We are a small workshop that builds sewer tools to order, usually one at a time for a single contractor. Our customers clear roots and hard scale from large sewers. They need a water-driven cutting robot that crawls up the pipe on the jetting truck's hose, cuts as it goes and is hauled back by the same hose. Two people lower it through a 600 mm manhole into a chamber 1,200 mm across and turn it into the pipe there. They reset it for another pipe size beside the truck, with hand tools.

The pipes are wet, gritty and corrosive, and may hold gas, so nothing electrical may go in. A part that breaks loose must not stay in the sewer. The first pass opens a passage; later passes, with the cutter refitted, should reach the wall.

| Need | Target or limit |
|---|---|
| Pipe bore | 600 to 800 mm |
| Length | at most 1,100 mm |
| Mass without hose | at most 40 kg |
| Water from the truck | 138 bar, at most 300 L/min |
| Hose end | G1/2 male |
| Proof pressure | 1.5 times working pressure |
| Forward thrust | 500 N |
| First passage | at least 350 mm across |
| Speed of the outermost cutting edges under load | at least 60 m/s |
| Blow on the cutter | 120 N m about its axis |
| Spinning parts at the highest speed they can reach | 5 times below breaking load |
| Displaced pipe joints | steps of 15 mm |
| Volume | 40 a year |
| Works cost | at most €4,000, tooling included |

**Design reasoning**

**What wet wheels can hold**

I allow 33 kg, or 324 N. The lowest wheels touch the pipe about 35 degrees to either side of its bottom, so the wall presses back with 324/cos 35° = 396 N. With a wet friction of 0.17, driven wheels could pull only 67 N. The 500 N must come from rearward water jets, and the wheels run idle.

The same friction limits the cutter. With the wheels' contact 289 mm from the axis, the frame resists about 0.17 × 396 × 0.289 = 19.5 N m before it rolls over. A geared water motor that cuts by torque could then push with only some 90 N at 218 mm radius, and its close-fitting parts would run in gritty water. I choose a light, fast rotor that carries its own jets and cuts by its stored spin. Only seal and bearing friction, about 0.5 N m, reaches the frame.

**Four skids that cross the tube**

One stainless tube, 30 mm outside and 16 mm inside, is both spine and water pipe. Four wheeled skids stand round it. Each must move 98 mm and be held by bolts 120 mm apart along its legs. That takes 218 mm of leg, but only 195 mm lies between tube and rail at the smallest setting. So the legs run past the tube. Opposite skids lie 34 mm to either side of the axis, and one pair stands 65 mm ahead of the other, so that the 64 mm legs miss each other. Two pairs end to end would add about 550 mm and break the length limit.

The legs have holes at 14 mm pitch, giving seven steps. The circle over the wheels goes from 579 to 773 mm. Two M8 flange bolts lock each leg. With them out, the skid slides on 12 mm guide pins under small keeper screws, so it can't drop off.

**Hubs that keep the mass down**

Two like halves clamp the tube at each of four stations, and each half carries one leg. They are milled from 6061 aluminium. A half weighs about 0.5 kg; eight in stainless steel would add some 7.5 kg and take the tool past 40 kg. A 6 mm dowel sets each hub's station and turn. It stands in a blind hole that leaves 2.7 mm of tube wall.

Rails and legs are 6 mm 304 plate, laser cut, located by tabs and welded. The 16 wheels are turned from acetal rod and run wet on stainless sleeves. A mould at some €8,000 would load each of the first year's 40 tools with €200, so the cost limit decides for turning. It also decides for one hub shape used eight times, and for a bought chain, swivel and bearings.

**Sharing out the water**

I estimate 14 to 17 bar lost on the way, mostly because the G1/2 inlet is small for this flow. At 120 bar water leaves a jet at about 155 m/s. Four 2.9 mm thrust jets, with a discharge factor of 0.9, pass 221 L/min and push with 3.68 kg/s × 155 × cos 25° = 517 N. Four 1.1 mm drive jets in the head take another 32 L/min. A strainer of 0.6 mm mesh protects both sets.

The thrust jets point 25 degrees off the axis. Straight back they would hit the front hub, and below about 22 degrees two of them would strike a guide pin. The tilt costs 9% of the thrust.

**A rotor fed through its own shaft**

The drive jets fire at an arm of 43 mm: 82 N × 0.043 m = 3.5 N m at a stand. Water reaches them through a face seal and the hollow shaft. The seal is a pair of carbide rings, one on a sliding piston. The water closes it on 0.64 of the ring's face while the film lifts about half, so it stays shut without heavy rubbing. Leakage leaves through three slots in the housing before it reaches the lip seal that guards the bearings.

Water and piston push the shaft forward with about 133 mm² × 13.8 MPa = 1.8 kN. Two 6205 bearings, 41 mm apart, pass this to a circlip. The shaft is 420 steel. If all of the 120 N m passed through it, its thread relief, 21.7 mm outside and 10 mm inside, would see 63 MPa of shear. Tightened as hard by the blow, the thread would add about 25 kN of pull, or 86 MPa. Together that makes 139 MPa, or some 280 MPa if the notch doubles it; even annealed, 420 yields at about 345 MPa. A blow brakes the head, which tightens its right-hand thread; the drive tries to loosen it with only 0.5 N m against the 40 N m of tightening.

Manifold, seal housing and motor housing are stainless turnings, held by eight M5 screws of about 6 kN each. The water parts them with at most 5.4 kN, counted over the O-ring's groove.

**Chain ahead of the frame, blade in the middle**

A rigid bar 437 mm across would take every blow at full stiffness. A chain folds back instead. One length of 10B roller chain lies in a groove across the head, with an alloy steel bit on each end. Two dog-point screws enter its middle link; their 5.5 mm tips fit the 5.7 mm between two rollers. At 3000 rpm the bits run at 0.218 × 314 = 68 m/s. A three-winged blade, 160 mm across, opens the centre and closes the groove.

**Keeping loose parts out of the sewer**

A ball-race swivel lets the hose turn. Five 4 mm wire ropes bridge the joints: two run from a loose ring on the swivel to one of the rear hubs, three from fins on the motor to the foremost hub. A single clip on an eye would hold less than the rope, so each eye is closed by a pressed stainless ferrule. No hose or cable passes the rotor.

**Building and servicing it**

Fins and ribs are welded to the motor housing before its bores are finished, and the tube to the manifold before its dowel holes are reamed. Shaft, bearings and seals go in from the front, the face seal from the rear. Then come manifold, strainer, inlet, hubs, skids, swivel and head, and last the chain and blade. The ropes' eyes go on with the bolts that hold them, but one goes over its guide pin before that hub is closed.

To change size, the crew rolls the tool so that the skid to be set lies on top, and removes its four bolts. Four of the 16 bolts also anchor ropes, which must go back on. To unscrew the head, its set screw is slackened and pins through the leak slots hold the shaft.

**Check against the brief**

- Pipe bore 600 to 800 mm: met, 579 to 773 mm over the wheels. At 800 mm the axis rides about 17 mm low.
- Length: met, 984 mm of at most 1,100. At the smallest setting the 579 mm circle passes the manhole with 10 mm to spare all round; turning it into the pipe is to be tested.
- Mass: met, 33 kg estimated against 40.
- Water: met by calculation, about 253 L/min at 138 bar, where 300 are allowed.
- Hose end: met, G1/2.
- Proof pressure, 207 bar: to be tested.
- Thrust: 517 N calculated. The margin is thin and rests on the estimated losses; to be tested. The sum takes the 138 bar at the tool. I ask the buyer for the bore and length of the truck's hose; its loss must be worked out, and the thrust jets enlarged to suit within the 300 L/min.
- First passage: 437 mm swept; to be tested in scale. The skids run outside it, so hard scale left on the wall can stop the tool. There the first pass must already clear the skids' whole way, with head and chain set for the wall as below.
- Cutting to the wall: missed. A chain of 33 pitches sweeps 564 mm in a 600 mm pipe, but the axis rides about 13 mm low there, so some 31 mm is left at the top. It also pulls harder on its links. The two lower skids must stand further out, to hold the head in the middle of each bore, and the upper two as much further in, so that the tool still passes steps and, at its smallest setting, the manhole. How far has still to be worked out, since holes 14 mm apart can leave the axis some 9 mm off the middle. Chain and bits must just clear the wall; what they leave there, and their pull, are to be tested.
- Edge speed: 68 m/s at 3000 rpm; that speed under load is to be tested.
- Blow of 120 N m: the shaft holds it by calculation; head and chain are to be tested.
- Factor of 5 on spinning parts: missed, since the longer chains have no jets of their own yet. With 1.3 mm drive jets I would expect this chain to reach about 4600 rpm unloaded, where each half pulls 5.9 kN against a breaking load of 22 kN, a factor of 3.7. A factor of 5 allows 4600 × √(3.7/5) = 3950 rpm. The 1.1 mm jets should get no further than about 3850 rpm: there they give 3.1 N m, of which friction takes 0.5 and the chain's drag 3.7 × (3850/4600)² = 2.6 N m. Each half then pulls 4.1 kN, a factor of 5.3; at 3000 rpm it is almost 9. The price is torque: at 60 m/s about 1.5 N m is left for cutting, where the larger jets would leave 2.8. The margin is thin, and the idle speed is to be tested. Each longer chain must have its own drive jets, which keep its pull below 22/5 = 4.4 kN, with a limit of about 3100 rpm for 33 pitches, which pull 1.6 times as hard at equal speed. Longer chains must turn slower still but meet more drag, so the bores are to be found by test, with 60 m/s kept under load. Until then the operator should not let the head idle at full pressure.
- Steps of 15 mm: doubtful, and counted as missed until tested. If the whole load falls on the one wheel that climbs, 10 mm takes 0.98 × 396 = 388 N, most of the thrust, and rails 11 mm inside the wheels' rims would leave it about 13 mm of the step. So the rails reach to 2 mm inside the rims and start in 12-degree ramps. A 15 mm step meets a ramp first, which must slide up it at 0.21 × 396 = 83 N before friction; the wheel then has about 4 mm left, or 0.52 × 396 = 206 N. With the hose to drag as well, that may stop the tool; the slope is to be tested.
- Nothing electrical: met, since the tool runs on water alone. Gas stays an open hazard, because steel bits striking stone at 68 m/s can spark. I ask the buyer how each pipe will be aired and checked for gas; until that is settled, the tool isn't released for pipes that may hold it.
- Wet, gritty and corrosive pipes: not shown. The bare aluminium hubs and swivel clamp touch stainless steel and need a protective coating, which isn't in the model yet. How long chain, bits, seals and wheels last in grit is to be tested.
- Nothing left behind: missed. No rope holds the head or a broken chain. A collar on the motor, yet to be worked out, must catch the head. I ask the buyer whether broken chain may be fetched with a magnet.
- Volume: met in kind; no process here needs more than 40 a year.
- Works cost: not costed; that must be done, tooling included, before release. Turned wheels, the shared hub shape and the bought chain, swivel and bearings serve it.

**Next**

1. Work out and draw the skids' new standing, the longer chains with their jets, the collar, and the aluminium's coating: the model that follows has none of them.
2. Hold its release until they are proved, the open tests above are passed, and the hose's loss and the works cost are worked out.

design.py (build123d, millimetres) builds the pieces and their assembly, and ends with product, the parts list, where each made piece names the folder of its shop programs. Part 1 of 2:

FILE: design.py
"""Pipe crawler cutting robot: a water-driven chain cutter on four wheeled skids, for sewers of 600 to 800 mm."""

import math

from build123d import *


# Stations are measured along the tube (x). Across it, u points to the upper far skid and v to the upper near one.
FRAME_ROLL = 45  # the frame rests on two skids
LEAD, RING_EDGE = 0.5, 0.3  # chamfers: the lead-in of bores and shaft ends, and the edges of rings
TAP_DRILL = {5: 4.2, 6: 5.0, 8: 6.8}
CLEAR = {5: 5.5, 6: 6.6, 8: 8.5}
PITCH = {4: 0.7, 5: 0.8, 6: 1.0, 8: 1.25}

# Skids
PLATE = 6
SKID_OFFSET = 34  # each skid's plane lies beside the tube
STAGGER = 65  # the second pair of skids stands ahead of the first
RAIL_HALF, RAIL_IN, RAIL_OUT = 306, 210, 274
NOSE_R, NOSE_TIP_R = 66, 6
RUNNER, RAMP = 283, 12  # the rail's outer edge, 2 inside the wheels' rims, and the slope in degrees that leads up to it
RAIL_SLOT = (162, 29)
NOSE_WINDOW = ((208, 233, 15), (286, 226, 8))  # centre and radius of its two ends
TAB, TAB_PLAY = (30, 8), 0.4  # locates a leg in the rail for welding
LEG_X, LEG_W, LEG_END, LEG_CORNER = 134, 64, -176, 7
LEG_WINDOW = (80, 203, 23)  # from, to, width
SET_PITCH, SET_STEPS = 14, 7
SET_TRAVEL = SET_PITCH * SET_STEPS
BOLT_U, BOLT_X, SET_HOLE = 60, 18.5, 9
GUIDE_D, GUIDE_L, GUIDE_PLAY = 12, 75, 0.6  # ISO 8733 pins through each hub, whose ends run in the narrow slots
GUIDE_THREAD, KEEPER_PLAY = 12, 0.3  # a keeper in each leg's outer pin holds the skid on while its bolts are out
KEEPER_D, KEEPER_COLLAR, KEEPER_H, KEEPER_L = 14.5, 1.8, 4.55, 10  # DIN 967 M6 x 10, whose collar clears the lock bolt beside it

# Wheels
AXLE_X, AXLE_U = 184, 250
WHEEL_D, WHEEL_W, WHEEL_EDGE = 70, 16, 4
WHEEL_BOSS_D, WHEEL_BOSS = 24, 1  # keeps the rim off the rail
WHEEL_BORE, WHEEL_FLOAT = 14, 0.3
SLEEVE_D, SLEEVE_BORE, SLEEVE_FLANGE_D, SLEEVE_FLANGE = 13.7, 8.2, 17, 1.5
SLEEVE_L = WHEEL_BOSS + WHEEL_W + WHEEL_FLOAT + SLEEVE_FLANGE
WHEEL_SEAT = PLATE / 2 + WHEEL_FLOAT / 2
WHEEL_FACE = WHEEL_SEAT + WHEEL_BOSS + WHEEL_W
AXIS_HEIGHT = (AXLE_U + WHEEL_D / 2 + SKID_OFFSET + WHEEL_FACE - 2 * WHEEL_EDGE) * math.sin(math.radians(FRAME_ROLL)) + WHEEL_EDGE

# Hubs: two like halves clamp the tube, and each carries one leg
HUB_L, HUB_W, HUB_FLANGE, HUB_BOSS = 150, 64, 12, 88
HUB_FACE = SKID_OFFSET - PLATE / 2
HUB_GAP = 1  # from the axis to each half, so that the screws squeeze the tube
HUB_SCREW_U, HUB_SCREW_SEAT, HUB_COUNTERBORE, HUB_THREAD = 28, 15, 14, 18
GUIDE_PRESS, GUIDE_SLIP = 11.97, 12.2  # each pin is pressed into one half, down to a gauge ring, and slips through the other
PEG_D, PEG_L, PEG_PRESS, PEG_FIT = 6, 12, 5.98, 6.02  # a dowel in one half of each hub sets its station and its turn on the tube
PEG_OUT, PEG_ROOM = 3.5, 0.8  # how far it stands in the tube's wall; how much deeper its holes are drilled
NUT_SEAT, NUT_SEAT_DEPTH = 10.5, 2
NUT_KNURL, NUT_SHANK, NUT_D, NUT_H = 10.59, 1.4, 12.7, 5.5  # self-clinching nut M8
LOCK_FLANGE_D, LOCK_FLANGE, LOCK_HEAD, LOCK_L, ANCHOR_L = 18, 1.2, 8.1, 25, 30  # flange bolts DIN 6921 M8

# Tube and inlet
TUBE_D, TUBE_BORE = 30, 16
TUBE_THREAD, TUBE_PITCH = 24, 1.5  # M24 x 1.5
RELIEF_D, RELIEF_W = 21.7, 3
PILOT_D, PILOT_L = 24.6, 1.8  # centres the bonded seal
THREAD_START = PILOT_L + RELIEF_W
ADAPTER_X, ADAPTER_L, ADAPTER_AF, ADAPTER_FACE_D, ADAPTER_TURN = -235, 32, 32, 31.5, 10
HOSE_THREAD, HOSE_PITCH = 20.96, 1.814  # G1/2 to ISO 228
ADAPTER_THREAD_L, ADAPTER_RELIEF_D = 14, 24.4
BONDED = {"M24": (24.7, 27.33, 32, 2), "G1/2": (21.54, 24.07, 28.58, 2.49)}  # lip bore, steel bore, outside, thickness
NECK_X = 299  # rear end of the manifold
TUBE_REAR = ADAPTER_X + ADAPTER_L + BONDED["M24"][3]  # its shoulder
TUBE_REAR_END = 16  # length of the threaded end
SOCKET_D, SOCKET_L, WELD_BEVEL = 30.2, 16, 3  # the tube's whole section stands in the manifold; a fillet of 4 over the filled bevel holds it
STRAINER_D, STRAINER_TIP, STRAINER_L, STRAINER_RIM_D, STRAINER_RIM, STRAINER_PLAY = 16, 7, 60, 21, 1, 0.3  # the flow seats its rim on the tube's end
STRAINER_SEAT_D, STRAINER_SEAT = 16.5, 14  # bored in the tube
ADAPTER_STEP = TUBE_REAR - TUBE_REAR_END - STRAINER_RIM - STRAINER_PLAY - ADAPTER_X
ADAPTER_BORE, TUBE_CORE = 19, TUBE_THREAD - TUBE_PITCH  # tap drills
SWIVEL_X = ADAPTER_X - BONDED["G1/2"][3]  # the shoulder of its stem, which is fast in the adapter; its body turns with the hose
SWIVEL_AF, SWIVEL_BORE, SWIVEL_MALE, SWIVEL_FEMALE, SWIVEL_GAP = 27, 13, 13, 12, 0.5
SWIVEL_D, SWIVEL_L, SWIVEL_HEX, SWIVEL_NECK_D, STEM_HEX = 30, 40, 12.5, 26, 17
STEM_D, STEM_L, RACE_D, RACE = 18, 25, 22, (2, 7)  # the ball race, from the body's front
BODY_X = SWIVEL_X - STEM_HEX - SWIVEL_GAP - SWIVEL_L
TAIL_X = BODY_X - BONDED["G1/2"][3]  # its shoulder
FERRULE_D, FERRULE_L, HOSE_D, TAIL_AF, TAIL_HEX = 28, 38, 25, 27, 11
CLAMP_L, CLAMP_W, CLAMP_H, CLAMP_CORNER, CLAMP_BOLT, CLAMP_TURN = 64, 18, 20, 2, 23, 14
CLAMP_BORE = SWIVEL_NECK_D + 0.6  # the halves shut on each other, and the swivel's neck turns in them
CLAMP_X = BODY_X + SWIVEL_HEX + SWIVEL_GAP + CLAMP_W / 2

# Motor. The water runs through a face seal and the hollow shaft to the head, whose own jets turn it.
MOTOR_TURN, MOTOR_D = 16, 68
NOSE_D, NECK_D = 38, 50
CONE_X, FLANGE_X, SEAL_HOUSING_X, HOUSING_X, FRONT_X = 309, 341, 353, 390, 504
SEAM_X, FRONT_SEAM_X, SEAM_W, SEAM_DEPTH = (358, 383), 491, 2, 0.8  # turned grooves
TIE_R, TIE_L, TIE_THREAD = 29.5, 60, 13
TIE_ANGLES = [45 * (k + 0.5) for k in range(8)]
SHUT_R, SHUT_ANGLES, SHUT_L, SHUT_SINK_D, SHUT_SINK = 23.5, (90, 270), 40, 9.5, 5.5  # two sunk screws keep the motor shut when it is off the manifold
DOWEL_D, DOWEL_L, DOWEL_PRESS, DOWEL_SLIP, DOWEL_DEPTH, DOWEL_HOLE = 4, 12, 3.98, 4.2, 6, 7.5  # one clocks each face of the seal housing, and one its piston
GLAND_BORE, GLAND_D = 20, 19.97  # the spigot in the manifold, and the shaft's nose in the head
O_RING, PISTON_O_RING, O_CORD, O_GROOVE_W, O_GROOVE_DEPTH = 19.5, 10.5, 1.5, 2, 1.15
GLAND_GROOVE_D, SPIGOT_L, SPIGOT_O_RING_X = GLAND_BORE + 2 * O_GROOVE_DEPTH, 7, 349.5
JET_D, JET_L, JET_THREAD, JET_MOUTH = 6, 6, 7, 3.5  # ceramic inserts M6
JET_ANGLE, JET_R, JET_ORIFICE, JET_DEPTH = 25, 22, 2.9, 32
JET_X = CONE_X + (JET_R - NOSE_D / 2) * math.tan(math.radians(JET_ANGLE))
JET_ANGLES = [a - MOTOR_TURN for a in range(0, 360, 90)]  # each jet fires between a pair of legs
CAVITY_D, REGISTER_D, REGISTER_L = 36, 35.92, 16
WAY_D, NOSE_WAY_D, NOSE_WAY_L = 8, 10, 58  # through piston and shaft; wider in the shaft's front half
PISTON_BORE, PISTON_D, PISTON_X, PISTON_O_RING_X = 13, 12.95, 380, 385
PISTON_HEAD_D, PISTON_HEAD_X, PISTON_PIN_R, PISTON_PIN_HOLE = 32, 408, 12.5, 4.5
NOSE_RING, SEAT_RING = (11, 14, 4), (WAY_D, 16, 4)  # carbide; the water closes the seal on 0.64 of the nose's face, and its film lifts half
RING_SINK, RING_PRESS = 3, 0.04  # both are shrunk in with retaining compound
FACE_X = 415  # where the two rings run on each other
SPRING_WIRE, SPRING_D, SPRING_COILS, SPRING_FREE, SPRING_FITTED, SPRING_POCKET_D = 1.5, 17, 3, 20, 12, 18  # 32 N
WATER_SEAL, DIRT_SEAL = (28, 40, 7), (30, 52, 7)
BEARING, BEARING_RACE_D = (25, 52, 15), 33.6  # 6205
WATER_SEAL_X, BEARING_X, BEARING_GAP, DIRT_SEAL_X = 427, 437, 26, 496.5
BEARING_END = BEARING_X + 2 * BEARING[2] + BEARING_GAP
CIRCLIP_GROOVE, CIRCLIP_SLOT, CIRCLIP_T, CIRCLIP_B, CIRCLIP_LUG, CIRCLIP_GAP, CIRCLIP_HOLE = 55, 2.15, 2, 4.7, 6.7, 7.6, 2.5  # DIN 472, 52
FIN_ANGLES = (0, 120, 240)
RIB_TURN, VENT_TURN = 180, 90  # from a fin
VENT_X, VENT = 419, (13, 6)  # what the face seal weeps leaves here
FIN_T, SEAT_X, SEAT_L, SEAT_W, SEAT_R = 8, 442, 80, 8.5, 32.5
TONGUE_L = SEAT_L - FIN_T - 1
FIN_X, FIN_R, FIN_FOOT, FIN_CLEAR, FIN_CHAMFER = 338, 62, 34.2, 35, (14, 21)  # behind the housing a fin stands clear
FIN_HOLE_R, FIN_HOLES, FIN_ANCHOR = 52, {358: 5.8, 411: 5.8, 429: 5.8, 465: 6.6, 483: 6.6}, 376  # station: diameter; the small ones are as fine as the laser cuts
RIB_L, RIB_R, RIB_CHAMFER = 94, 46, 10
SHAFT_X, SHAFT_END, COLLAR_D, COLLAR_L = FACE_X + SEAT_RING[2] - RING_SINK, 531.5, 31, 2.5
TOMMY_X, TOMMY_D, TOMMY_DEPTH = 422.5, 5, 5  # pins through the weep slots hold the shaft while the head is screwed on
BEARING_SEAT_D, BEARING_SEAT_LIMITS = 25.01, (-0.008, 0.005)  # 25 k6: the inner rings are pressed on
SLEEVE_SEAT_D = 24.97  # the seal sleeve slides on, ahead of the bearings
NOSE_THREAD, NOSE_PITCH, NOSE_THREAD_X = 24, 1.5, (504, 516.5)  # M24 x 1.5
SPACER_BORE, INNER_SPACER_D, OUTER_SPACER_D, OUTER_SPACER_BORE = 25.1, 30, 51.8, 46

# Head
HEAD_TURN = 8
HEAD_X, LUG_X, DISC_X, BASE_X = 505, 513, 541, 561
HEAD_NOSE_D, DISC_D, RIM = 44, 110, 1
LUG_R, LUG_W, LUG_BACK_R, LUG_RELIEF, LUG_CORNER, LUG_STEP, LUG_TURN = 54, 22, 46, 29, 6.5, 5.2, 5
HEAD_THREAD_L, HEAD_RELIEF_D, HEAD_O_RING_X, CHAMBER_X = 9.5, 24.4, 528, 537  # the hub screws on against the seal sleeve at 40 N m
FEED_X, FEED_D, PLUG_D, PLUG_L, PLUG_BITE = 534, 5, 6, 6.5, 0.08  # a way drilled along each lug; a plug is expanded in its mouth
DRIVE_ARM, DRIVE_ORIFICE = 43, 1.1  # a jet in each lug's trailing flat
GRUB_X, GRUB_ANGLE = 522, 68
GRUB_D, GRUB_L, GRUB_TIP = 6, 12, (2.9, 1.4)  # a brass-tipped set screw locks the hub on the shaft's nose
GROOVE_W, GROOVE_X = 15.4, 540.5  # width and floor of the chain's groove
CHAIN_X = (DISC_X + BASE_X) / 2
DOG_L, DOG_POINT, DOG_THREAD_R = 30, (5.5, 4), 28  # ISO 4028 M8 x 30
BASE_D, BASE_BORE, BASE_PLAY, BASE_BOLT_R, BASE_THREAD = 100, 30, 0.4, 42, 12
WING_ANGLES = (17, 137, 257)
BASE_BOLT_ANGLES = [a + 60 for a in WING_ANGLES]
WING_X, TIP_X, WING_R, WING_BEVEL, EDGE_LAND = BASE_X + PLATE, 648, 80, 40, 1
FOOT = (28, 46)  # inner and outer radius
WING_TAB = (12, 4)  # stands in a slot of the base for welding
WING_NECK, WING_SHOULDER, WING_HEEL, WING_TOE, ARCH_START, ARCH_CROWN = 580, (593, 64), 599, 609, 588, 611
POINT_D = 10
EDGE_SLOPE = (TIP_X - WING_TOE) / WING_R

CHAIN_PITCH, CHAIN_LINKS, CHAIN_HELD = 15.875, 25, 7
ROLLER_D, PIN_D, PIN_L, BUSH_BORE, INNER_GAP, INNER_W = 10.16, 5.08, 19.6, 5.18, 9.65, 13.28
LINK_H, LINK_WAIST, OUTER_GAP, OUTER_W = 14.73, 11.8, 13.5, 16.7
CHAIN_FREE = (CHAIN_LINKS - CHAIN_HELD) // 2
CHAIN_BENDS = {"upper": (12, 4), "lower": (28, 16, 8, 4)}
BIT_W, BIT_T, BIT_BACK, BIT_L, BIT_FORK, BIT_THROAT, BIT_EDGE, BIT_CHISEL = 20, 14, 6, 20, 13.6, 10.5, 1, 7
BIT_HOLE, BIT_CORNER = 5.1, 3.2
BIT_PIN_D, BIT_PIN_HEAD, BIT_PIN_NECK, BIT_THREAD = 5, (9, 4), (3, 2), (4, 8)  # a shoulder screw, whose ground shoulder spans the fork

# Safety slings
ROPE_D, EYE_R = 4, 12
BOBBIN_D, BOBBIN_BARREL, BOBBIN_FLANGE_D, BOBBIN_FLANGE = 13, 3.6, 20, 2  # the barrel is lower than the rope, so that the flange clamps the eye
BOBBIN_L = BOBBIN_BARREL + BOBBIN_FLANGE
GRIP, GRIP_WALL = (4.5, 9.5), 1.75  # a pressed ferrule's reach from its place, toward the eye and away from it; its wall

FLIP = Rot(180, 0, 0)


def polar(r, angle):
    return r * math.cos(math.radians(angle)), r * math.sin(math.radians(angle))


def half_section(points):
    """The face of (radius, z) points that a turned piece is revolved from."""
    return Face(Wire.make_polygon([(r, 0, z) for r, z in points]))


def bush(bore, outside, length, edge=RING_EDGE):
    a, b = bore / 2, outside / 2
    return [(a + edge, 0), (b - edge, 0), (b, edge), (b, length - edge), (b - edge, length), (a + edge, length), (a, length - edge), (a, edge)]


def drilled(d, depth, thread=None, tip=140):
    """A blind hole down from z = 0; thread: its major diameter and length; tip: the angle of the drill's point."""
    mouth = [(thread[0] / 2, 0), (thread[0] / 2, -thread[1]), (d / 2, -thread[1])] if thread else [(d / 2, 0)]
    points = [(0, 0), *mouth, (d / 2, -depth), (0, -depth - d / 2 * math.tan(math.radians(90 - tip / 2)))]
    return Solid.revolve(half_section(points), 360, Axis.Z)


def tapped(size, length):
    return drilled(TAP_DRILL[size], length + 3 * PITCH[size], (size, length))


def ring_groove(land_d, floor_d, z, width=O_GROOVE_W):
    """The section of a groove at z, in a bore or on a stem."""
    return half_section([(d / 2, z + side * width / 2) for d, side in ((land_d, -1), (floor_d, -1), (floor_d, 1), (land_d, 1))])


def radial(r, angle, z):
    """A plane on a piece's rim, facing outward, with its x along the piece's axis."""
    return Plane((*polar(r, angle), z), x_dir=(0, 0, 1), z_dir=(*polar(1, angle), 0))


# ---------------------------------------------------------------- frame

def make_skid_rail():
    nose = (RAIL_HALF - NOSE_R, RAIL_OUT - NOSE_R)
    across, up = polar(NOSE_R - 0.05, 90 - RAMP)  # the ramp runs out just inside the nose's rim
    ramp = (nose[0] + across, nose[1] + up)
    crest = ramp[0] - (RUNNER - ramp[1]) / math.tan(math.radians(RAMP))
    (x0, y0, r0), (x1, y1, r1) = NOSE_WINDOW
    lean = math.degrees(math.atan2(y1 - y0, x1 - x0))
    spread = math.degrees(math.acos((r0 - r1) / math.hypot(x1 - x0, y1 - y0)))
    touches = [Vector(x, y) + Vector(polar(r, lean + s * spread)) for x, y, r, s in ((x0, y0, r0, 1), (x0, y0, r0, -1), (x1, y1, r1, -1), (x1, y1, r1, 1))]
    with BuildPart() as rail:
        with BuildSketch() as flat:
            with Locations((0, RAIL_IN)):
                Rectangle(nose[0], RAIL_OUT - RAIL_IN, align=Align.MIN)
            with Locations(nose):
                Circle(NOSE_R)
            with Locations((0, RAIL_IN)):
                Rectangle(2 * RAIL_HALF, NOSE_R + 1, align=Align.MIN, mode=Mode.INTERSECT)
            fillet(flat.vertices().sort_by(Axis.X)[-1], NOSE_TIP_R)
            Polygon((0, AXLE_U), (ramp[0], AXLE_U), ramp, (crest, RUNNER), (0, RUNNER), align=None)
            Polygon(*touches, align=None, mode=Mode.SUBTRACT)
            for x, y, r in NOSE_WINDOW:
                with Locations((x, y)):
                    Circle(r, mode=Mode.SUBTRACT)
            with Locations((AXLE_X, AXLE_U)):
                Circle(CLEAR[8] / 2, mode=Mode.SUBTRACT)
            with Locations((LEG_X, RAIL_IN)):
                Rectangle(TAB[0] + TAB_PLAY, 2 * TAB[1] + TAB_PLAY, mode=Mode.SUBTRACT)
            mirror(about=Plane.YZ)
            with Locations((0, (RAIL_IN + RAIL_OUT) / 2)):
                SlotOverall(*RAIL_SLOT, mode=Mode.SUBTRACT)
        extrude(amount=PLATE / 2, both=True)
    return rail.part


def make_skid_leg():
    with BuildPart() as leg:
        with BuildSketch() as flat:
            with Locations((0, LEG_END)):
                Rectangle(LEG_W, RAIL_IN - LEG_END, align=(Align.CENTER, Align.MIN))
            fillet(flat.vertices().group_by(Axis.Y)[0], LEG_CORNER)
            with Locations((0, RAIL_IN)):
                Rectangle(TAB[0], 2 * TAB[1])
            with Locations((0, (LEG_WINDOW[0] + LEG_WINDOW[1]) / 2)):
                SlotOverall(LEG_WINDOW[1] - LEG_WINDOW[0], LEG_WINDOW[2], rotation=90, mode=Mode.SUBTRACT)
            with Locations(*[(0, u - SET_TRAVEL / 2) for u in (BOLT_U, -BOLT_U)]):
                SlotCenterToCenter(SET_TRAVEL, GUIDE_D + GUIDE_PLAY, rotation=90, mode=Mode.SUBTRACT)
                with GridLocations(2 * BOLT_X, SET_PITCH, 2, SET_STEPS + 1):
                    Circle(SET_HOLE / 2, mode=Mode.SUBTRACT)
        extrude(amount=PLATE / 2, both=True)
    return leg.part


def make_wheel():
    bore, top = WHEEL_BORE / 2, WHEEL_BOSS + WHEEL_W
    with BuildPart() as wheel:
        revolve(half_section([(bore + LEAD, 0), (WHEEL_BOSS_D / 2, 0), (WHEEL_BOSS_D / 2 + WHEEL_BOSS, WHEEL_BOSS), (WHEEL_D / 2, WHEEL_BOSS),
                              (WHEEL_D / 2, top), (bore + LEAD, top), (bore, top - LEAD), (bore, LEAD)]), Axis.Z)
        fillet(wheel.edges().filter_by(GeomType.CIRCLE).group_by(SortBy.RADIUS)[-1], WHEEL_EDGE)
    return wheel.part


SLEEVE_OUTSIDE = [(SLEEVE_D / 2 - 0.3, 0), (SLEEVE_D / 2, 0.3), (SLEEVE_D / 2, SLEEVE_L - SLEEVE_FLANGE),
                  (SLEEVE_FLANGE_D / 2, SLEEVE_L - SLEEVE_FLANGE), (SLEEVE_FLANGE_D / 2, SLEEVE_L)]


def make_wheel_sleeve():
    with BuildPart() as sleeve:
        revolve(half_section([(SLEEVE_BORE / 2, 0), *SLEEVE_OUTSIDE, (SLEEVE_BORE / 2, SLEEVE_L)]), Axis.Z)
    return sleeve.part


HUB_BOLTS = [(x, u) for x in (-BOLT_X, BOLT_X) for u in (-BOLT_U, BOLT_U)]
FLANGE_BACK = HUB_FACE - HUB_FLANGE
HUB_SCREWS = [(x, HUB_SCREW_U) for x in (-BOLT_X, BOLT_X)]
HUB_TAPS = [(x, -u) for x, u in HUB_SCREWS]
PEG_END = TUBE_D / 2 - PEG_OUT  # from the axis
PEG_FLOOR = PEG_END + PEG_L + PEG_ROOM


def make_hub_half():
    with BuildPart() as hub:
        with BuildSketch(Plane.XY.offset(HUB_FACE)):
            Rectangle(HUB_W, HUB_L)
        extrude(amount=-HUB_FLANGE)
        with BuildSketch(Plane.XY.offset(HUB_GAP)):
            Rectangle(HUB_W, HUB_BOSS)
        extrude(amount=HUB_FACE - HUB_GAP)
        Cylinder(TUBE_D / 2, HUB_W, rotation=(0, 90, 0), mode=Mode.SUBTRACT)
        with Locations(Plane.XY.offset(HUB_FACE)):
            with Locations(*HUB_BOLTS):
                Hole(CLEAR[8] / 2)
            with Locations((0, BOLT_U)):
                Hole(GUIDE_PRESS / 2)
            with Locations((0, -BOLT_U)):
                Hole(GUIDE_SLIP / 2)
            with Locations(*HUB_SCREWS):
                CounterBoreHole(CLEAR[8] / 2, HUB_COUNTERBORE / 2, HUB_FACE - HUB_SCREW_SEAT)
        with Locations(*[Location((*at, HUB_GAP), (180, 0, 0)) for at in HUB_TAPS]):
            add(tapped(8, HUB_THREAD), mode=Mode.SUBTRACT)
        with Locations(FLIP):
            add(drilled(PEG_PRESS, PEG_FLOOR, tip=180), mode=Mode.SUBTRACT)
        with Locations(*[(*at, FLANGE_BACK) for at in HUB_BOLTS]):
            Cylinder(NUT_SEAT / 2, NUT_SEAT_DEPTH, align=(Align.CENTER, Align.CENTER, Align.MIN), mode=Mode.SUBTRACT)
    return hub.part


TUBE_L = NECK_X + SOCKET_L - TUBE_REAR
TUBE_THREADED = [(TUBE_THREAD / 2 - 1.2, -TUBE_REAR_END), (TUBE_THREAD / 2, 1.2 - TUBE_REAR_END), (TUBE_THREAD / 2, -THREAD_START), (RELIEF_D / 2, -THREAD_START),
                 (RELIEF_D / 2, -PILOT_L), (PILOT_D / 2, -PILOT_L), (PILOT_D / 2, 0), (TUBE_D / 2, 0)]
TUBE_FRONT = [(TUBE_D / 2, TUBE_L - LEAD), (TUBE_D / 2 - LEAD, TUBE_L)]
STRAINER_BORE = [(STRAINER_SEAT_D / 2, -TUBE_REAR_END), (STRAINER_SEAT_D / 2, STRAINER_SEAT - TUBE_REAR_END), (TUBE_BORE / 2, STRAINER_SEAT + LEAD - TUBE_REAR_END)]
PEG_STATIONS = {90: [x - TUBE_REAR for x in (-LEG_X, LEG_X)], 0: [STAGGER + x - TUBE_REAR for x in (-LEG_X, LEG_X)]}  # by their turn about the tube


def make_spine_tube():
    with BuildPart() as tube:
        revolve(half_section([*STRAINER_BORE[::-1], *TUBE_THREADED, *TUBE_FRONT, (TUBE_BORE / 2, TUBE_L)]), Axis.Z)
        with Locations(*[radial(TUBE_D / 2, turn, z) for turn, stations in PEG_STATIONS.items() for z in stations]):
            add(drilled(PEG_FIT, PEG_OUT + PEG_ROOM, tip=180), mode=Mode.SUBTRACT)
    return tube.part


ADAPTER_CORNER = ADAPTER_AF / math.sqrt(3)
ADAPTER_CHAMFER = (ADAPTER_CORNER - ADAPTER_FACE_D / 2) * math.tan(math.radians(30))
ADAPTER_RELIEF_END = ADAPTER_STEP + RELIEF_W


def make_inlet_adapter():
    hose, tube, relief, corner = HOSE_THREAD / 2, TUBE_THREAD / 2, ADAPTER_RELIEF_D / 2, ADAPTER_CORNER + 0.01
    with BuildPart() as adapter:
        with BuildSketch():
            RegularPolygon(ADAPTER_CORNER, 6)
        extrude(amount=ADAPTER_L)
        revolve(half_section([(hose, 0), (ADAPTER_FACE_D / 2, 0), (corner, ADAPTER_CHAMFER), (corner, ADAPTER_L - ADAPTER_CHAMFER), (ADAPTER_FACE_D / 2, ADAPTER_L),
                              (tube, ADAPTER_L), (tube, ADAPTER_RELIEF_END), (relief, ADAPTER_RELIEF_END), (relief, ADAPTER_STEP),
                              (ADAPTER_BORE / 2, ADAPTER_STEP), (ADAPTER_BORE / 2, ADAPTER_THREAD_L), (hose, ADAPTER_THREAD_L)]), Axis.Z, mode=Mode.INTERSECT)
    return adapter.part


def make_swivel_clamp():
    with BuildPart() as clamp:
        with BuildSketch():
            RectangleRounded(CLAMP_W, CLAMP_L, CLAMP_CORNER)
        extrude(amount=CLAMP_H)
        Cylinder(CLAMP_BORE / 2, CLAMP_W, rotation=(0, 90, 0), mode=Mode.SUBTRACT)
        with Locations((0, CLAMP_BOLT, CLAMP_H)):
            Hole(CLEAR[8] / 2)
        with Locations((0, -CLAMP_BOLT, CLAMP_H)):
            Hole(4)  # M8, for the other half's bolt
    return clamp.part


BOBBIN_OUTSIDE = [(BOBBIN_D / 2, 0), (BOBBIN_D / 2, BOBBIN_BARREL), (BOBBIN_FLANGE_D / 2 - RING_EDGE, BOBBIN_BARREL), (BOBBIN_FLANGE_D / 2, BOBBIN_BARREL + RING_EDGE),
                  (BOBBIN_FLANGE_D / 2, BOBBIN_L)]


def make_rope_bobbin():
    with BuildPart() as bobbin:
        revolve(half_section([(CLEAR[8] / 2, 0), *BOBBIN_OUTSIDE, (CLEAR[8] / 2, BOBBIN_L)]), Axis.Z)
    return bobbin.part


# ---------------------------------------------------------------- motor

TIE_HOLES = [polar(TIE_R, a) for a in TIE_ANGLES]
SHUT_HOLES = [polar(SHUT_R, a) for a in SHUT_ANGLES]
REAR_DOWEL, FRONT_DOWEL, PISTON_PIN = (TIE_R, 0), (-TIE_R, 0), (PISTON_PIN_R, 0)

MANIFOLD_L = SEAL_HOUSING_X - NECK_X
MANIFOLD_OUTSIDE = [(NOSE_D / 2, 0), (NOSE_D / 2, CONE_X - NECK_X), (NECK_D / 2, CONE_X - NECK_X + (NECK_D - NOSE_D) / 2 * math.tan(math.radians(JET_ANGLE))),
                    (NECK_D / 2, FLANGE_X - NECK_X), (MOTOR_D / 2 - LEAD, FLANGE_X - NECK_X), (MOTOR_D / 2, FLANGE_X - NECK_X + LEAD),
                    (MOTOR_D / 2, MANIFOLD_L - LEAD), (MOTOR_D / 2 - LEAD, MANIFOLD_L)]
TUBE_SOCKET = [(TUBE_D / 2 + WELD_BEVEL, 0), (SOCKET_D / 2, WELD_BEVEL), (SOCKET_D / 2, SOCKET_L), (GLAND_BORE / 2, SOCKET_L)]


def jet_seat(angle):
    """The plane of a thrust jet's seat on the manifold's cone; its z is the way the water leaves."""
    return Plane((*polar(JET_R, angle), JET_X - NECK_X), z_dir=(*polar(math.sin(math.radians(JET_ANGLE)), angle), -math.cos(math.radians(JET_ANGLE))))


def make_manifold():
    bore = GLAND_BORE / 2
    with BuildPart() as manifold:
        revolve(half_section([*TUBE_SOCKET[::-1], *MANIFOLD_OUTSIDE, (bore + LEAD, MANIFOLD_L), (bore, MANIFOLD_L - LEAD)]), Axis.Z)
        revolve(ring_groove(GLAND_BORE, GLAND_GROOVE_D, SPIGOT_O_RING_X - NECK_X), Axis.Z, mode=Mode.SUBTRACT)
        with Locations(Plane.XY.offset(MANIFOLD_L)):
            with Locations(*TIE_HOLES):
                Hole(CLEAR[5] / 2)
            with Locations(REAR_DOWEL):
                add(drilled(DOWEL_SLIP, DOWEL_HOLE), mode=Mode.SUBTRACT)
        with Locations(*[jet_seat(a) for a in JET_ANGLES]):
            add(drilled(TAP_DRILL[JET_D], JET_DEPTH, (JET_D, JET_THREAD), tip=118), mode=Mode.SUBTRACT)
    return manifold.part


SEAL_HOUSING_L = HOUSING_X - SEAL_HOUSING_X
REGISTER_END, SPRING_X = SEAL_HOUSING_L + REGISTER_L, PISTON_HEAD_X - SPRING_FITTED
SEAL_HOUSING_REAR = [(GLAND_D / 2 - 1, -SPIGOT_L), (GLAND_D / 2, 1.5 - SPIGOT_L), (GLAND_D / 2, 0), (MOTOR_D / 2 - LEAD, 0), (MOTOR_D / 2, LEAD)]
SEAL_HOUSING_FRONT = [(MOTOR_D / 2, SEAL_HOUSING_L - LEAD), (MOTOR_D / 2 - LEAD, SEAL_HOUSING_L), (REGISTER_D / 2, SEAL_HOUSING_L), (REGISTER_D / 2, REGISTER_END - LEAD),
                      (REGISTER_D / 2 - LEAD, REGISTER_END)]
SPRING_POCKET = [(SPRING_POCKET_D / 2 + RING_EDGE, REGISTER_END), (SPRING_POCKET_D / 2, REGISTER_END - RING_EDGE), (SPRING_POCKET_D / 2, SPRING_X - SEAL_HOUSING_X),
                 (PISTON_BORE / 2 + LEAD, SPRING_X - SEAL_HOUSING_X), (PISTON_BORE / 2, SPRING_X - SEAL_HOUSING_X - 2 * LEAD)]


def seam(z):
    """The section of a groove in the motor's rim."""
    return ring_groove(MOTOR_D, MOTOR_D - 2 * SEAM_DEPTH, z, SEAM_W)


def make_seal_housing():
    with BuildPart() as housing:
        revolve(half_section([(PISTON_BORE / 2, -SPIGOT_L), *SEAL_HOUSING_REAR, *SEAL_HOUSING_FRONT, *SPRING_POCKET]), Axis.Z)
        for x in SEAM_X:
            revolve(seam(x - SEAL_HOUSING_X), Axis.Z, mode=Mode.SUBTRACT)
        with Locations(FLIP):
            with Locations(*TIE_HOLES):
                Hole(CLEAR[5] / 2)
            with Locations(*SHUT_HOLES):
                CounterBoreHole(CLEAR[5] / 2, SHUT_SINK_D / 2, SHUT_SINK)
        with Locations(Pos(*REAR_DOWEL) * FLIP, Pos(*FRONT_DOWEL, SEAL_HOUSING_L), Pos(*PISTON_PIN, REGISTER_END)):
            add(drilled(DOWEL_PRESS, DOWEL_HOLE), mode=Mode.SUBTRACT)
    return housing.part


PISTON_STEM, PISTON_L = PISTON_HEAD_X - PISTON_X, FACE_X - NOSE_RING[2] + RING_SINK - PISTON_X
PISTON_FLOAT = PISTON_HEAD_X - HOUSING_X - REGISTER_L
PISTON_GROOVE_D, NOSE_SEAT_D = PISTON_BORE - 2 * O_GROOVE_DEPTH, NOSE_RING[1] - RING_PRESS
PISTON_OUTSIDE = [(PISTON_D / 2 - LEAD, 0), (PISTON_D / 2, 2 * LEAD), (PISTON_D / 2, PISTON_STEM), (PISTON_HEAD_D / 2 - RING_EDGE, PISTON_STEM), (PISTON_HEAD_D / 2, PISTON_STEM + RING_EDGE),
                  (PISTON_HEAD_D / 2, PISTON_L - RING_EDGE), (PISTON_HEAD_D / 2 - RING_EDGE, PISTON_L)]
NOSE_SEAT = [(NOSE_SEAT_D / 2 + RING_EDGE, PISTON_L), (NOSE_SEAT_D / 2, PISTON_L - RING_EDGE), (NOSE_SEAT_D / 2, PISTON_L - RING_SINK), (WAY_D / 2, PISTON_L - RING_SINK)]


def make_seal_piston():
    with BuildPart() as piston:
        revolve(half_section([(WAY_D / 2, 0), *PISTON_OUTSIDE, *NOSE_SEAT]), Axis.Z)
        revolve(ring_groove(PISTON_D, PISTON_GROOVE_D, PISTON_O_RING_X - PISTON_X), Axis.Z, mode=Mode.SUBTRACT)
        with Locations((*PISTON_PIN, PISTON_L)):
            Hole(PISTON_PIN_HOLE / 2)
    return piston.part


def make_seal_spring():
    return make_ring(SPRING_D - 2 * SPRING_WIRE, SPRING_D, SPRING_FITTED)


HOUSING_L = FRONT_X - HOUSING_X
HOUSING_OUTSIDE = [(MOTOR_D / 2 - LEAD, 0), (MOTOR_D / 2, LEAD), (MOTOR_D / 2, HOUSING_L - 1), (MOTOR_D / 2 - 1, HOUSING_L)]
SEAL_STEP, BEARING_STEP, CIRCLIP_AT = WATER_SEAL_X - HOUSING_X, BEARING_X - HOUSING_X, BEARING_END - HOUSING_X


def make_motor_housing():
    cavity, seal, seat, groove = CAVITY_D / 2, WATER_SEAL[1] / 2, BEARING[1] / 2, CIRCLIP_GROOVE / 2
    with BuildPart() as housing:
        revolve(half_section([(cavity, LEAD), (cavity + LEAD, 0), *HOUSING_OUTSIDE, (seat + 1, HOUSING_L), (seat, HOUSING_L - 1), (seat, CIRCLIP_AT + CIRCLIP_SLOT),
                              (groove, CIRCLIP_AT + CIRCLIP_SLOT), (groove, CIRCLIP_AT), (seat, CIRCLIP_AT), (seat, BEARING_STEP), (seal + LEAD, BEARING_STEP),
                              (seal, BEARING_STEP - LEAD), (seal, SEAL_STEP), (cavity, SEAL_STEP)]), Axis.Z)
        revolve(seam(FRONT_SEAM_X - HOUSING_X), Axis.Z, mode=Mode.SUBTRACT)
        with BuildSketch(*[radial(SEAT_R, a + turn, SEAT_X - HOUSING_X) for a in FIN_ANGLES for turn in (0, RIB_TURN)]):
            SlotOverall(SEAT_L, SEAT_W)
        extrude(amount=MOTOR_D / 2 - SEAT_R, mode=Mode.SUBTRACT)
        with BuildSketch(*[radial(0, a + VENT_TURN, VENT_X - HOUSING_X) for a in FIN_ANGLES]):
            SlotOverall(*VENT)
        extrude(amount=MOTOR_D / 2, mode=Mode.SUBTRACT)
        with Locations(*[Pos(*at) * FLIP for at in TIE_HOLES + SHUT_HOLES]):
            add(tapped(5, TIE_THREAD), mode=Mode.SUBTRACT)
        with Locations(Pos(*FRONT_DOWEL) * FLIP):
            add(drilled(DOWEL_SLIP, DOWEL_HOLE), mode=Mode.SUBTRACT)
    return housing.part


def tongue():
    """Stands in a slot of the housing; fins and ribs are drawn about the slot's middle."""
    return [(-TONGUE_L / 2, FIN_FOOT), (-TONGUE_L / 2, SEAT_R), (TONGUE_L / 2, SEAT_R), (TONGUE_L / 2, FIN_FOOT)]


def make_motor_fin():
    rear, heel, front, (along, down) = FIN_X - SEAT_X, HOUSING_X + 2 - SEAT_X, FRONT_X - SEAT_X, FIN_CHAMFER
    with BuildPart() as fin:
        with BuildSketch():
            Polygon((rear, FIN_CLEAR), (heel, FIN_CLEAR), (heel + 2, FIN_FOOT), *tongue(), (front, FIN_FOOT), (front, FIN_R - down), (front - along, FIN_R), (rear + along, FIN_R), (rear, FIN_R - down), align=None)
            for x, d in FIN_HOLES.items():
                with Locations((x - SEAT_X, FIN_HOLE_R)):
                    Circle(d / 2, mode=Mode.SUBTRACT)
            with Locations((FIN_ANCHOR - SEAT_X, FIN_HOLE_R)):
                Circle(CLEAR[8] / 2, mode=Mode.SUBTRACT)
        extrude(amount=FIN_T / 2, both=True)
    return fin.part


def make_motor_rib():
    half = RIB_L / 2
    with BuildPart() as rib:
        with BuildSketch():
            Polygon((-half, FIN_FOOT), *tongue(), (half, FIN_FOOT), (half, RIB_R - RIB_CHAMFER), (half - RIB_CHAMFER, RIB_R), (RIB_CHAMFER - half, RIB_R), (-half, RIB_R - RIB_CHAMFER), align=None)
        extrude(amount=FIN_T / 2, both=True)
    return rib.part


SHAFT_L, SHAFT_SHOULDER, SHAFT_STEP = SHAFT_END - SHAFT_X, BEARING_X - SHAFT_X, BEARING_END - LEAD - SHAFT_X
THREAD_FROM, THREAD_TO = (x - SHAFT_X for x in NOSE_THREAD_X)
SEAT_RING_D = SEAT_RING[1] - RING_PRESS
TOMMY_SEATS = [radial(WATER_SEAL[0] / 2, a + VENT_TURN, TOMMY_X - SHAFT_X) for a in FIN_ANGLES]


def shaft_rear(stock=0.0):
    """From the tail to the collar. stock: what is left for grinding."""
    track, collar = WATER_SEAL[0] / 2, SHAFT_SHOULDER - COLLAR_L
    return [(track - 1, 0), (track + stock, 2.5 * (1 + stock)), (track + stock, collar), (COLLAR_D / 2, collar)]


def shaft_front(stock=0.0):
    """From the collar to the nose's end; the step between the two seats is left to the wheel."""
    seat, crest, nose = BEARING_SEAT_D / 2, NOSE_THREAD / 2, GLAND_D / 2
    seats = [(seat + stock, THREAD_FROM - RELIEF_W - LEAD - stock)] if stock else [(seat, SHAFT_STEP), (SLEEVE_SEAT_D / 2, SHAFT_STEP), (SLEEVE_SEAT_D / 2, THREAD_FROM - RELIEF_W - LEAD)]
    return [(COLLAR_D / 2, SHAFT_SHOULDER), (seat + stock, SHAFT_SHOULDER), *seats, (crest, THREAD_FROM - RELIEF_W), (crest, THREAD_TO - 1.2), (crest - 1.2, THREAD_TO),
            (nose + stock, THREAD_TO), (nose + stock, SHAFT_L - 1.5 * (1 + stock)), (nose - 1, SHAFT_L)]


def seat_ring_pocket(stock=0.0):
    return [(SEAT_RING_D / 2 + RING_EDGE, 0), (SEAT_RING_D / 2 - stock, RING_EDGE + stock), (SEAT_RING_D / 2 - stock, RING_SINK), (WAY_D / 2, RING_SINK)]


def make_output_shaft():
    with BuildPart() as shaft:
        revolve(half_section([*seat_ring_pocket()[::-1], *shaft_rear(), *shaft_front(), (WAY_D / 2, SHAFT_L)]), Axis.Z)
        with Locations((0, 0, SHAFT_L)):
            add(drilled(NOSE_WAY_D, NOSE_WAY_L), mode=Mode.SUBTRACT)
        revolve(ring_groove(NOSE_THREAD, RELIEF_D, THREAD_FROM - RELIEF_W / 2, RELIEF_W), Axis.Z, mode=Mode.SUBTRACT)
        with Locations(*TOMMY_SEATS):
            add(drilled(TOMMY_D, TOMMY_DEPTH, tip=118), mode=Mode.SUBTRACT)
    return shaft.part


def make_inner_spacer():
    with BuildPart() as spacer:
        revolve(half_section(bush(SPACER_BORE, INNER_SPACER_D, BEARING_GAP)), Axis.Z)
    return spacer.part


def make_outer_spacer():
    with BuildPart() as spacer:
        revolve(half_section(bush(OUTER_SPACER_BORE, OUTER_SPACER_D, BEARING_GAP)), Axis.Z)
    return spacer.part


def make_seal_sleeve():
    with BuildPart() as sleeve:
        revolve(half_section(bush(BEARING[0], DIRT_SEAL[0], HEAD_X - BEARING_END, LEAD)), Axis.Z)
    return sleeve.part


# ---------------------------------------------------------------- head

HEAD_L = BASE_X + RIM - HEAD_X
BASE_HOLES = [polar(BASE_BOLT_R, a) for a in BASE_BOLT_ANGLES]


def lug_outline():
    """Four square lugs, the arms of the drive jets, each with a relief for its jet's stream."""
    half = LUG_W / 2
    tip, root = math.sqrt(LUG_R ** 2 - half ** 2), math.sqrt(LUG_BACK_R ** 2 - half ** 2)
    heel = math.sqrt(LUG_BACK_R ** 2 - LUG_RELIEF ** 2)
    back = (math.degrees(math.atan2(half, root)) + math.degrees(math.atan2(LUG_RELIEF, heel))) / 2
    edges = [Edge.make_line((LUG_RELIEF, -half), (tip, -half)), Edge.make_three_point_arc((tip, -half), (LUG_R, 0), (tip, half)), Edge.make_line((tip, half), (root, half)),
             Edge.make_three_point_arc((root, half), polar(LUG_BACK_R, back), (heel, LUG_RELIEF)), Edge.make_line((heel, LUG_RELIEF), (half, LUG_RELIEF))]
    face = Face(Wire([edge.rotate(Axis.Z, 90 * k + LUG_TURN) for k in range(4) for edge in edges]))
    for r, corner in ((math.hypot(LUG_RELIEF, half), LUG_CORNER), (LUG_BACK_R, LUG_STEP)):
        face = face.fillet_2d(corner, [v for v in face.vertices() if abs(math.hypot(v.X, v.Y) - r) < 0.01])
    return face


LUG_ANGLES = [LUG_TURN + a for a in range(0, 360, 90)]
PLUG_SEATS = [radial(LUG_R, a, FEED_X - HEAD_X) for a in LUG_ANGLES]
DRIVE_SEATS = [Plane(Vector(DRIVE_ARM, -LUG_W / 2, FEED_X - HEAD_X).rotate(Axis.Z, a), z_dir=(*polar(1, a - 90), 0)) for a in LUG_ANGLES]  # z is the way the water leaves
DRIVE_DEPTH, FEED_DEPTH = (LUG_W + FEED_D) / 2 - 1, LUG_R - GLAND_BORE / 2 + 1
GRUB_THREAD_R = GLAND_D / 2 + GRUB_L
HEAD_RELIEF_END = HEAD_THREAD_L + RELIEF_W
HEAD_GLAND = [(GLAND_BORE / 2 + LEAD, HEAD_RELIEF_END), (GLAND_BORE / 2, HEAD_RELIEF_END + LEAD), (GLAND_BORE / 2, CHAMBER_X - HEAD_X)]


def make_chain_hub():
    lugs, chamber, groove, disc, floor = (x - HEAD_X for x in (LUG_X, CHAMBER_X, GROOVE_X, DISC_X, BASE_X))
    recess = (BASE_D + BASE_PLAY) / 2
    with BuildPart() as hub:
        revolve(half_section([(0, 0), (HEAD_NOSE_D / 2 - LEAD, 0), (HEAD_NOSE_D / 2, LEAD), (HEAD_NOSE_D / 2, disc), (DISC_D / 2, disc), (DISC_D / 2, HEAD_L - 1),
                              (DISC_D / 2 - 1, HEAD_L), (recess, HEAD_L), (recess, floor), (0, floor)]), Axis.Z)
        extrude(Pos(0, 0, lugs) * lug_outline(), disc - lugs, dir=(0, 0, 1))
        revolve(half_section([(0, 0), (NOSE_THREAD / 2, 0), (NOSE_THREAD / 2, HEAD_THREAD_L), (HEAD_RELIEF_D / 2, HEAD_THREAD_L), (HEAD_RELIEF_D / 2, HEAD_RELIEF_END),
                              *HEAD_GLAND, (0, chamber)]), Axis.Z, mode=Mode.SUBTRACT)
        revolve(ring_groove(GLAND_BORE, GLAND_GROOVE_D, HEAD_O_RING_X - HEAD_X), Axis.Z, mode=Mode.SUBTRACT)
        with Locations(*PLUG_SEATS):
            add(drilled(PLUG_D, PLUG_L, tip=118), mode=Mode.SUBTRACT)
            Hole(FEED_D / 2, FEED_DEPTH)
        with Locations(*DRIVE_SEATS):
            add(drilled(TAP_DRILL[JET_D], DRIVE_DEPTH, (JET_D, JET_THREAD), tip=118), mode=Mode.SUBTRACT)
        with BuildSketch(Plane.XY.offset(groove)):
            Rectangle(DISC_D + 2, GROOVE_W)
        extrude(amount=HEAD_L, mode=Mode.SUBTRACT)
        with Locations(*[(*at, floor) for at in BASE_HOLES]):
            add(tapped(6, BASE_THREAD), mode=Mode.SUBTRACT)
        with Locations(*[radial(DISC_D / 2, a, CHAIN_X - HEAD_X) for a in (90, 270)]):
            CounterBoreHole(4, CLEAR[8] / 2, DISC_D / 2 - DOG_THREAD_R, DISC_D / 2 - GROOVE_W / 2)
        with Locations(radial(LUG_R, GRUB_ANGLE, GRUB_X - HEAD_X)):
            CounterBoreHole(GRUB_D / 2, CLEAR[8] / 2, LUG_R - GRUB_THREAD_R, LUG_R - GLAND_BORE / 2 + 1)
    return hub.part


def make_blade_base():
    with BuildPart() as base:
        with BuildSketch():
            Circle(BASE_D / 2)
            Circle(BASE_BORE / 2, mode=Mode.SUBTRACT)
            with Locations(*BASE_HOLES):
                Circle(CLEAR[6] / 2, mode=Mode.SUBTRACT)
            with PolarLocations(sum(FOOT) / 2, len(WING_ANGLES), WING_ANGLES[0]):
                Rectangle(WING_TAB[0] + TAB_PLAY, PLATE + TAB_PLAY, mode=Mode.SUBTRACT)
        extrude(amount=PLATE)
    return base.part


WING_EDGE = [(WING_TOE - WING_X, WING_R), (TIP_X - WING_X - EDGE_SLOPE * POINT_D / 2, POINT_D / 2)]


def wing_outline():
    """x runs forward from the base and y outward from the axis."""
    inner, outer = FOOT
    tab = [(inner + outer + s * WING_TAB[0]) / 2 for s in (-1, 1)]
    shoulder, crown = (WING_SHOULDER[0] - WING_X, WING_SHOULDER[1]), (ARCH_CROWN - WING_X, POINT_D / 2)
    with BuildSketch() as wing:
        with BuildLine():
            Polyline((ARCH_START - WING_X, inner), (0, inner), (0, tab[0]), (-WING_TAB[1], tab[0]), (-WING_TAB[1], tab[1]), (0, tab[1]), (0, outer), (WING_NECK - WING_X, outer))
            TangentArc((WING_NECK - WING_X, outer), shoulder, tangent=(1, 0.3))
            Polyline(shoulder, (WING_HEEL - WING_X - 2, WING_R), *WING_EDGE, crown)
            TangentArc((ARCH_START - WING_X, inner), crown, tangent=(1, 0))
        make_face()
    return wing.sketch


def make_blade_wing():
    toe, tip = (Vector(*p, PLATE - EDGE_LAND) for p in WING_EDGE)
    run = (PLATE - EDGE_LAND) / math.tan(math.radians(WING_BEVEL))
    way = (tip - toe).normalized()
    with BuildPart() as wing:
        extrude(wing_outline(), PLATE, dir=(0, 0, 1))
        with BuildSketch(Plane(toe, x_dir=Vector(0, 0, 1).cross(way), z_dir=way)):  # the upper face leads, and the relief is ground behind it
            Polygon((-run, EDGE_LAND - PLATE), (0, EDGE_LAND - PLATE), (0, 0), align=None)
        extrude(amount=2 * WING_R, both=True, mode=Mode.SUBTRACT)
    return wing.part


POINT_L = TIP_X - ARCH_CROWN
POINT_OUTSIDE = [(POINT_D / 2, 0), (POINT_D / 2, POINT_L - 4), (0.5, POINT_L + 0.5)]


def make_blade_point():
    with BuildPart() as point:
        revolve(half_section([(0, 0), *POINT_OUTSIDE, (0, POINT_OUTSIDE[-1][1])]), Axis.Z)
    return point.part


BIT_OUTLINE = [(-BIT_BACK, -BIT_T / 2 + 3), (3 - BIT_BACK, -BIT_T / 2), (BIT_L - BIT_CHISEL, -BIT_T / 2), (BIT_L, BIT_T / 2 - BIT_EDGE), (BIT_L, BIT_T / 2),
               (3 - BIT_BACK, BIT_T / 2), (-BIT_BACK, BIT_T / 2 - 3)]


def bit_fork():
    """Takes the chain's last link; it is open to the rear."""
    with BuildSketch(Plane.XZ) as fork:
        with Locations((BIT_THROAT, 0)):
            RectangleRounded(BIT_THROAT + BIT_BACK + 2 * BIT_CORNER, BIT_FORK, BIT_CORNER, align=(Align.MAX, Align.CENTER))
    return fork.sketch


def make_chain_bit():
    with BuildPart() as bit:
        with BuildSketch():
            Polygon(*BIT_OUTLINE, align=None)
            Circle(BIT_HOLE / 2, mode=Mode.SUBTRACT)
        extrude(amount=BIT_W / 2, both=True)
        extrude(bit_fork(), BIT_T, both=True, mode=Mode.SUBTRACT)
    return bit.part


# ---------------------------------------------------------------- bought parts

SCREW_HEADS = {5: (8.5, 5, 4), 8: (13, 8, 6)}  # ISO 4762: across, high, key
HEXAGONS = {4: (7, 2.8, 3.2, 4.2), 6: (10, 4, 5.2, 7), 8: (13, 5.3, 6.8, 9.2)}  # across flats; height of a bolt's head, a nut's hexagon, a lock nut


def hexagon(across):
    return Face(Wire.make_polygon([polar(across / math.sqrt(3), a) for a in range(0, 360, 60)]))


def shank(size, length):
    return [(0, -length), (size / 2 - 0.6, -length), (size / 2, 0.6 - length), (size / 2, 0)]


def make_cap_screw(size, length):
    across, high, key = SCREW_HEADS[size]
    with BuildPart() as screw:
        revolve(half_section([*shank(size, length), (across / 2, 0), (across / 2, 0.9 * high), (across / 2 - 0.1 * high, high), (0, high)]), Axis.Z)
        extrude(Pos(0, 0, high) * hexagon(key), -0.55 * high, dir=(0, 0, 1), mode=Mode.SUBTRACT)
    return screw.part

def make_hex_bolt(size, length):
    across, high = HEXAGONS[size][:2]
    with BuildPart() as bolt:
        extrude(hexagon(across), high, dir=(0, 0, 1))
        revolve(half_section([(0, 0), (across, 0), (across, high - across / 3.5), (across / 2 - 0.1, high), (0, high)]), Axis.Z, mode=Mode.INTERSECT)
        revolve(half_section([*shank(size, length), (0, 0)]), Axis.Z)
    return bolt.part


def make_flange_bolt(length):
    across = HEXAGONS[8][0]
    with BuildPart() as bolt:
        extrude(hexagon(across), LOCK_HEAD, dir=(0, 0, 1))
        revolve(half_section([(0, 0), (across, 0), (across, LOCK_HEAD - across / 3.5), (across / 2 - 0.1, LOCK_HEAD), (0, LOCK_HEAD)]), Axis.Z, mode=Mode.INTERSECT)
        revolve(half_section([*shank(8, length), (LOCK_FLANGE_D / 2, 0), (LOCK_FLANGE_D / 2, LOCK_FLANGE), (across / 2 - 0.5, 2 * LOCK_FLANGE), (0, 2 * LOCK_FLANGE)]), Axis.Z)
    return bolt.part


def make_keeper_screw():
    with BuildPart() as screw:
        revolve(half_section([*shank(6, KEEPER_L), (KEEPER_D / 2, 0), (KEEPER_D / 2, KEEPER_COLLAR), (0.4 * KEEPER_D, KEEPER_COLLAR), (KEEPER_D / 4, KEEPER_H), (0, KEEPER_H)]), Axis.Z)
        with Locations((0, 0, KEEPER_H)):  # the cross recess
            for turn in (0, 90):
                Box(1.2, 6.5, KEEPER_H, rotation=(0, 0, turn), mode=Mode.SUBTRACT)
    return screw.part


def make_shoulder_screw():
    (across, high), (neck, neck_l), (size, length) = BIT_PIN_HEAD, BIT_PIN_NECK, BIT_THREAD
    with BuildPart() as screw:
        revolve(half_section([*shank(size, BIT_W + length)[:3], (size / 2, -BIT_W - neck_l), (neck / 2, -BIT_W - neck_l), (neck / 2, -BIT_W), (BIT_PIN_D / 2, -BIT_W), (BIT_PIN_D / 2, 0),
                              (across / 2, 0), (across / 2, 0.9 * high), (across / 2 - 0.1 * high, high), (0, high)]), Axis.Z)
        extrude(Pos(0, 0, high) * hexagon(2.5), -high / 2, dir=(0, 0, 1), mode=Mode.SUBTRACT)
    return screw.part


def make_lock_nut(size):
    across, _, body, high = HEXAGONS[size]
    with BuildPart() as nut:
        extrude(hexagon(across), body, dir=(0, 0, 1))
        revolve(half_section([(0, body), (0.47 * across, body), (0.4 * across, high), (0, high)]), Axis.Z)
        Cylinder(size / 2, 2 * high, mode=Mode.SUBTRACT)
    return nut.part


def make_press_nut():
    with BuildPart() as nut:
        revolve(half_section([(4, -NUT_SHANK), (NUT_KNURL / 2, -NUT_SHANK), (NUT_KNURL / 2, 0), (NUT_D / 2, 0), (NUT_D / 2, NUT_H - LEAD), (NUT_D / 2 - LEAD, NUT_H), (4, NUT_H)]), Axis.Z)
    return nut.part


def make_set_screw():
    """With its brass tip, as one solid."""
    d, tip = GRUB_TIP
    with BuildPart() as screw:
        revolve(half_section([(0, -GRUB_L), (d / 2, -GRUB_L), (d / 2, tip - GRUB_L), *shank(GRUB_D, GRUB_L - tip)[1:], (0, 0)]), Axis.Z)
        extrude(hexagon(3), -3.5, dir=(0, 0, 1), mode=Mode.SUBTRACT)
    return screw.part


def make_dog_screw():
    d, point = DOG_POINT
    with BuildPart() as screw:
        revolve(half_section([(0, -DOG_L), (d / 2, -DOG_L), (d / 2, point - DOG_L), (4, point + 1.25 - DOG_L), (4, 0), (0, 0)]), Axis.Z)
        extrude(hexagon(4), -4.5, dir=(0, 0, 1), mode=Mode.SUBTRACT)
    return screw.part


def make_ring(bore, outside, length):
    """A bearing's ring, a seal face or the steel of a bonded seal."""
    with BuildPart() as ring:
        with BuildSketch():
            Circle(outside / 2)
            Circle(bore / 2, mode=Mode.SUBTRACT)
        extrude(amount=length)
    return ring.part


def make_dowel(d, length):
    with BuildPart() as pin:
        Cylinder(d / 2, length, align=(Align.CENTER, Align.CENTER, Align.MIN))
        chamfer(pin.edges().filter_by(GeomType.CIRCLE), d / 10)
    return pin.part


def make_guide_pin():
    """z = 0 is its tapped end."""
    r, edge = GUIDE_D / 2, GUIDE_D / 10
    with BuildPart() as pin:
        revolve(half_section([(0, -GUIDE_L), (r - edge, -GUIDE_L), (r, edge - GUIDE_L), (r, -LEAD), (r - LEAD, 0), (0, 0)]), Axis.Z)
        add(tapped(6, GUIDE_THREAD), mode=Mode.SUBTRACT)
    return pin.part


def make_feed_plug():
    with BuildPart() as plug:
        revolve(half_section([*shank(PLUG_D + PLUG_BITE, PLUG_L), (0, 0)]), Axis.Z)
    return plug.part


def make_seal_lip(size):
    bore, web, _, thick = BONDED[size]
    r, w, proud = bore / 2, web / 2 - 0.01, 0.15 * thick
    with BuildPart() as lip:
        revolve(half_section([(r, 0.3 * thick), (0.75 * r + 0.25 * w, -proud), ((r + w) / 2, -proud), (w, 0), (w, thick), ((r + w) / 2, thick + proud),
                              (0.75 * r + 0.25 * w, thick + proud), (r, 0.7 * thick)]), Axis.Z)
    return lip.part


def make_shaft_seal(shaft, bore, width):
    r, room = shaft / 2, (bore - shaft) / 2
    case = [(0.93, 0), (1, 0.1), (1, 0.9), (0.93, 1), (0.76, 1), (0.72, 0.95), (0.72, 0.28)]
    lip = [(0.3, 0.28), (0.25, 0.42), (0.3, 0.56), (0.36, 0.66), (0.36, 0.88), (0.3, 0.95), (0.23, 0.95), (0, 0.72), (0.205, 0.28), (0.22, 0)]
    with BuildPart() as seal:
        revolve(half_section([(r + a * room, b * width) for a, b in case] + [(r + a * width, b * width) for a, b in lip]), Axis.Z)
    return seal.part


def make_o_ring(bore):
    with BuildPart() as ring:
        Torus((bore + O_CORD) / 2, O_CORD / 2)
    return ring.part


def make_circlip():
    outer, across = CIRCLIP_GROOVE / 2, CIRCLIP_GAP / 2 + CIRCLIP_HOLE
    reach = math.sqrt((outer - CIRCLIP_LUG + CIRCLIP_HOLE) ** 2 - across ** 2)
    with BuildPart() as ring:
        with BuildSketch():
            Circle(outer)
            with Locations((0, -0.2 * CIRCLIP_B)):
                Circle(outer - 0.8 * CIRCLIP_B, mode=Mode.SUBTRACT)
            with Locations((-across, -reach), (across, -reach)):  # lugs, with holes for the pliers
                Circle(1.1 * CIRCLIP_HOLE)
                Circle(CIRCLIP_HOLE / 2, mode=Mode.SUBTRACT)
            Rectangle(CIRCLIP_GAP, 2 * outer, align=(Align.CENTER, Align.MAX), mode=Mode.SUBTRACT)
        extrude(amount=CIRCLIP_T)
    return ring.part


def make_jet(orifice):
    with BuildPart() as jet:
        revolve(half_section([(orifice / 2, 0), (JET_D / 2, 0), (JET_D / 2, -JET_L), (JET_MOUTH / 2, -JET_L), (orifice / 2, -JET_L / 2)]), Axis.Z)
        extrude(hexagon(3), -2, dir=(0, 0, 1), mode=Mode.SUBTRACT)
    return jet.part
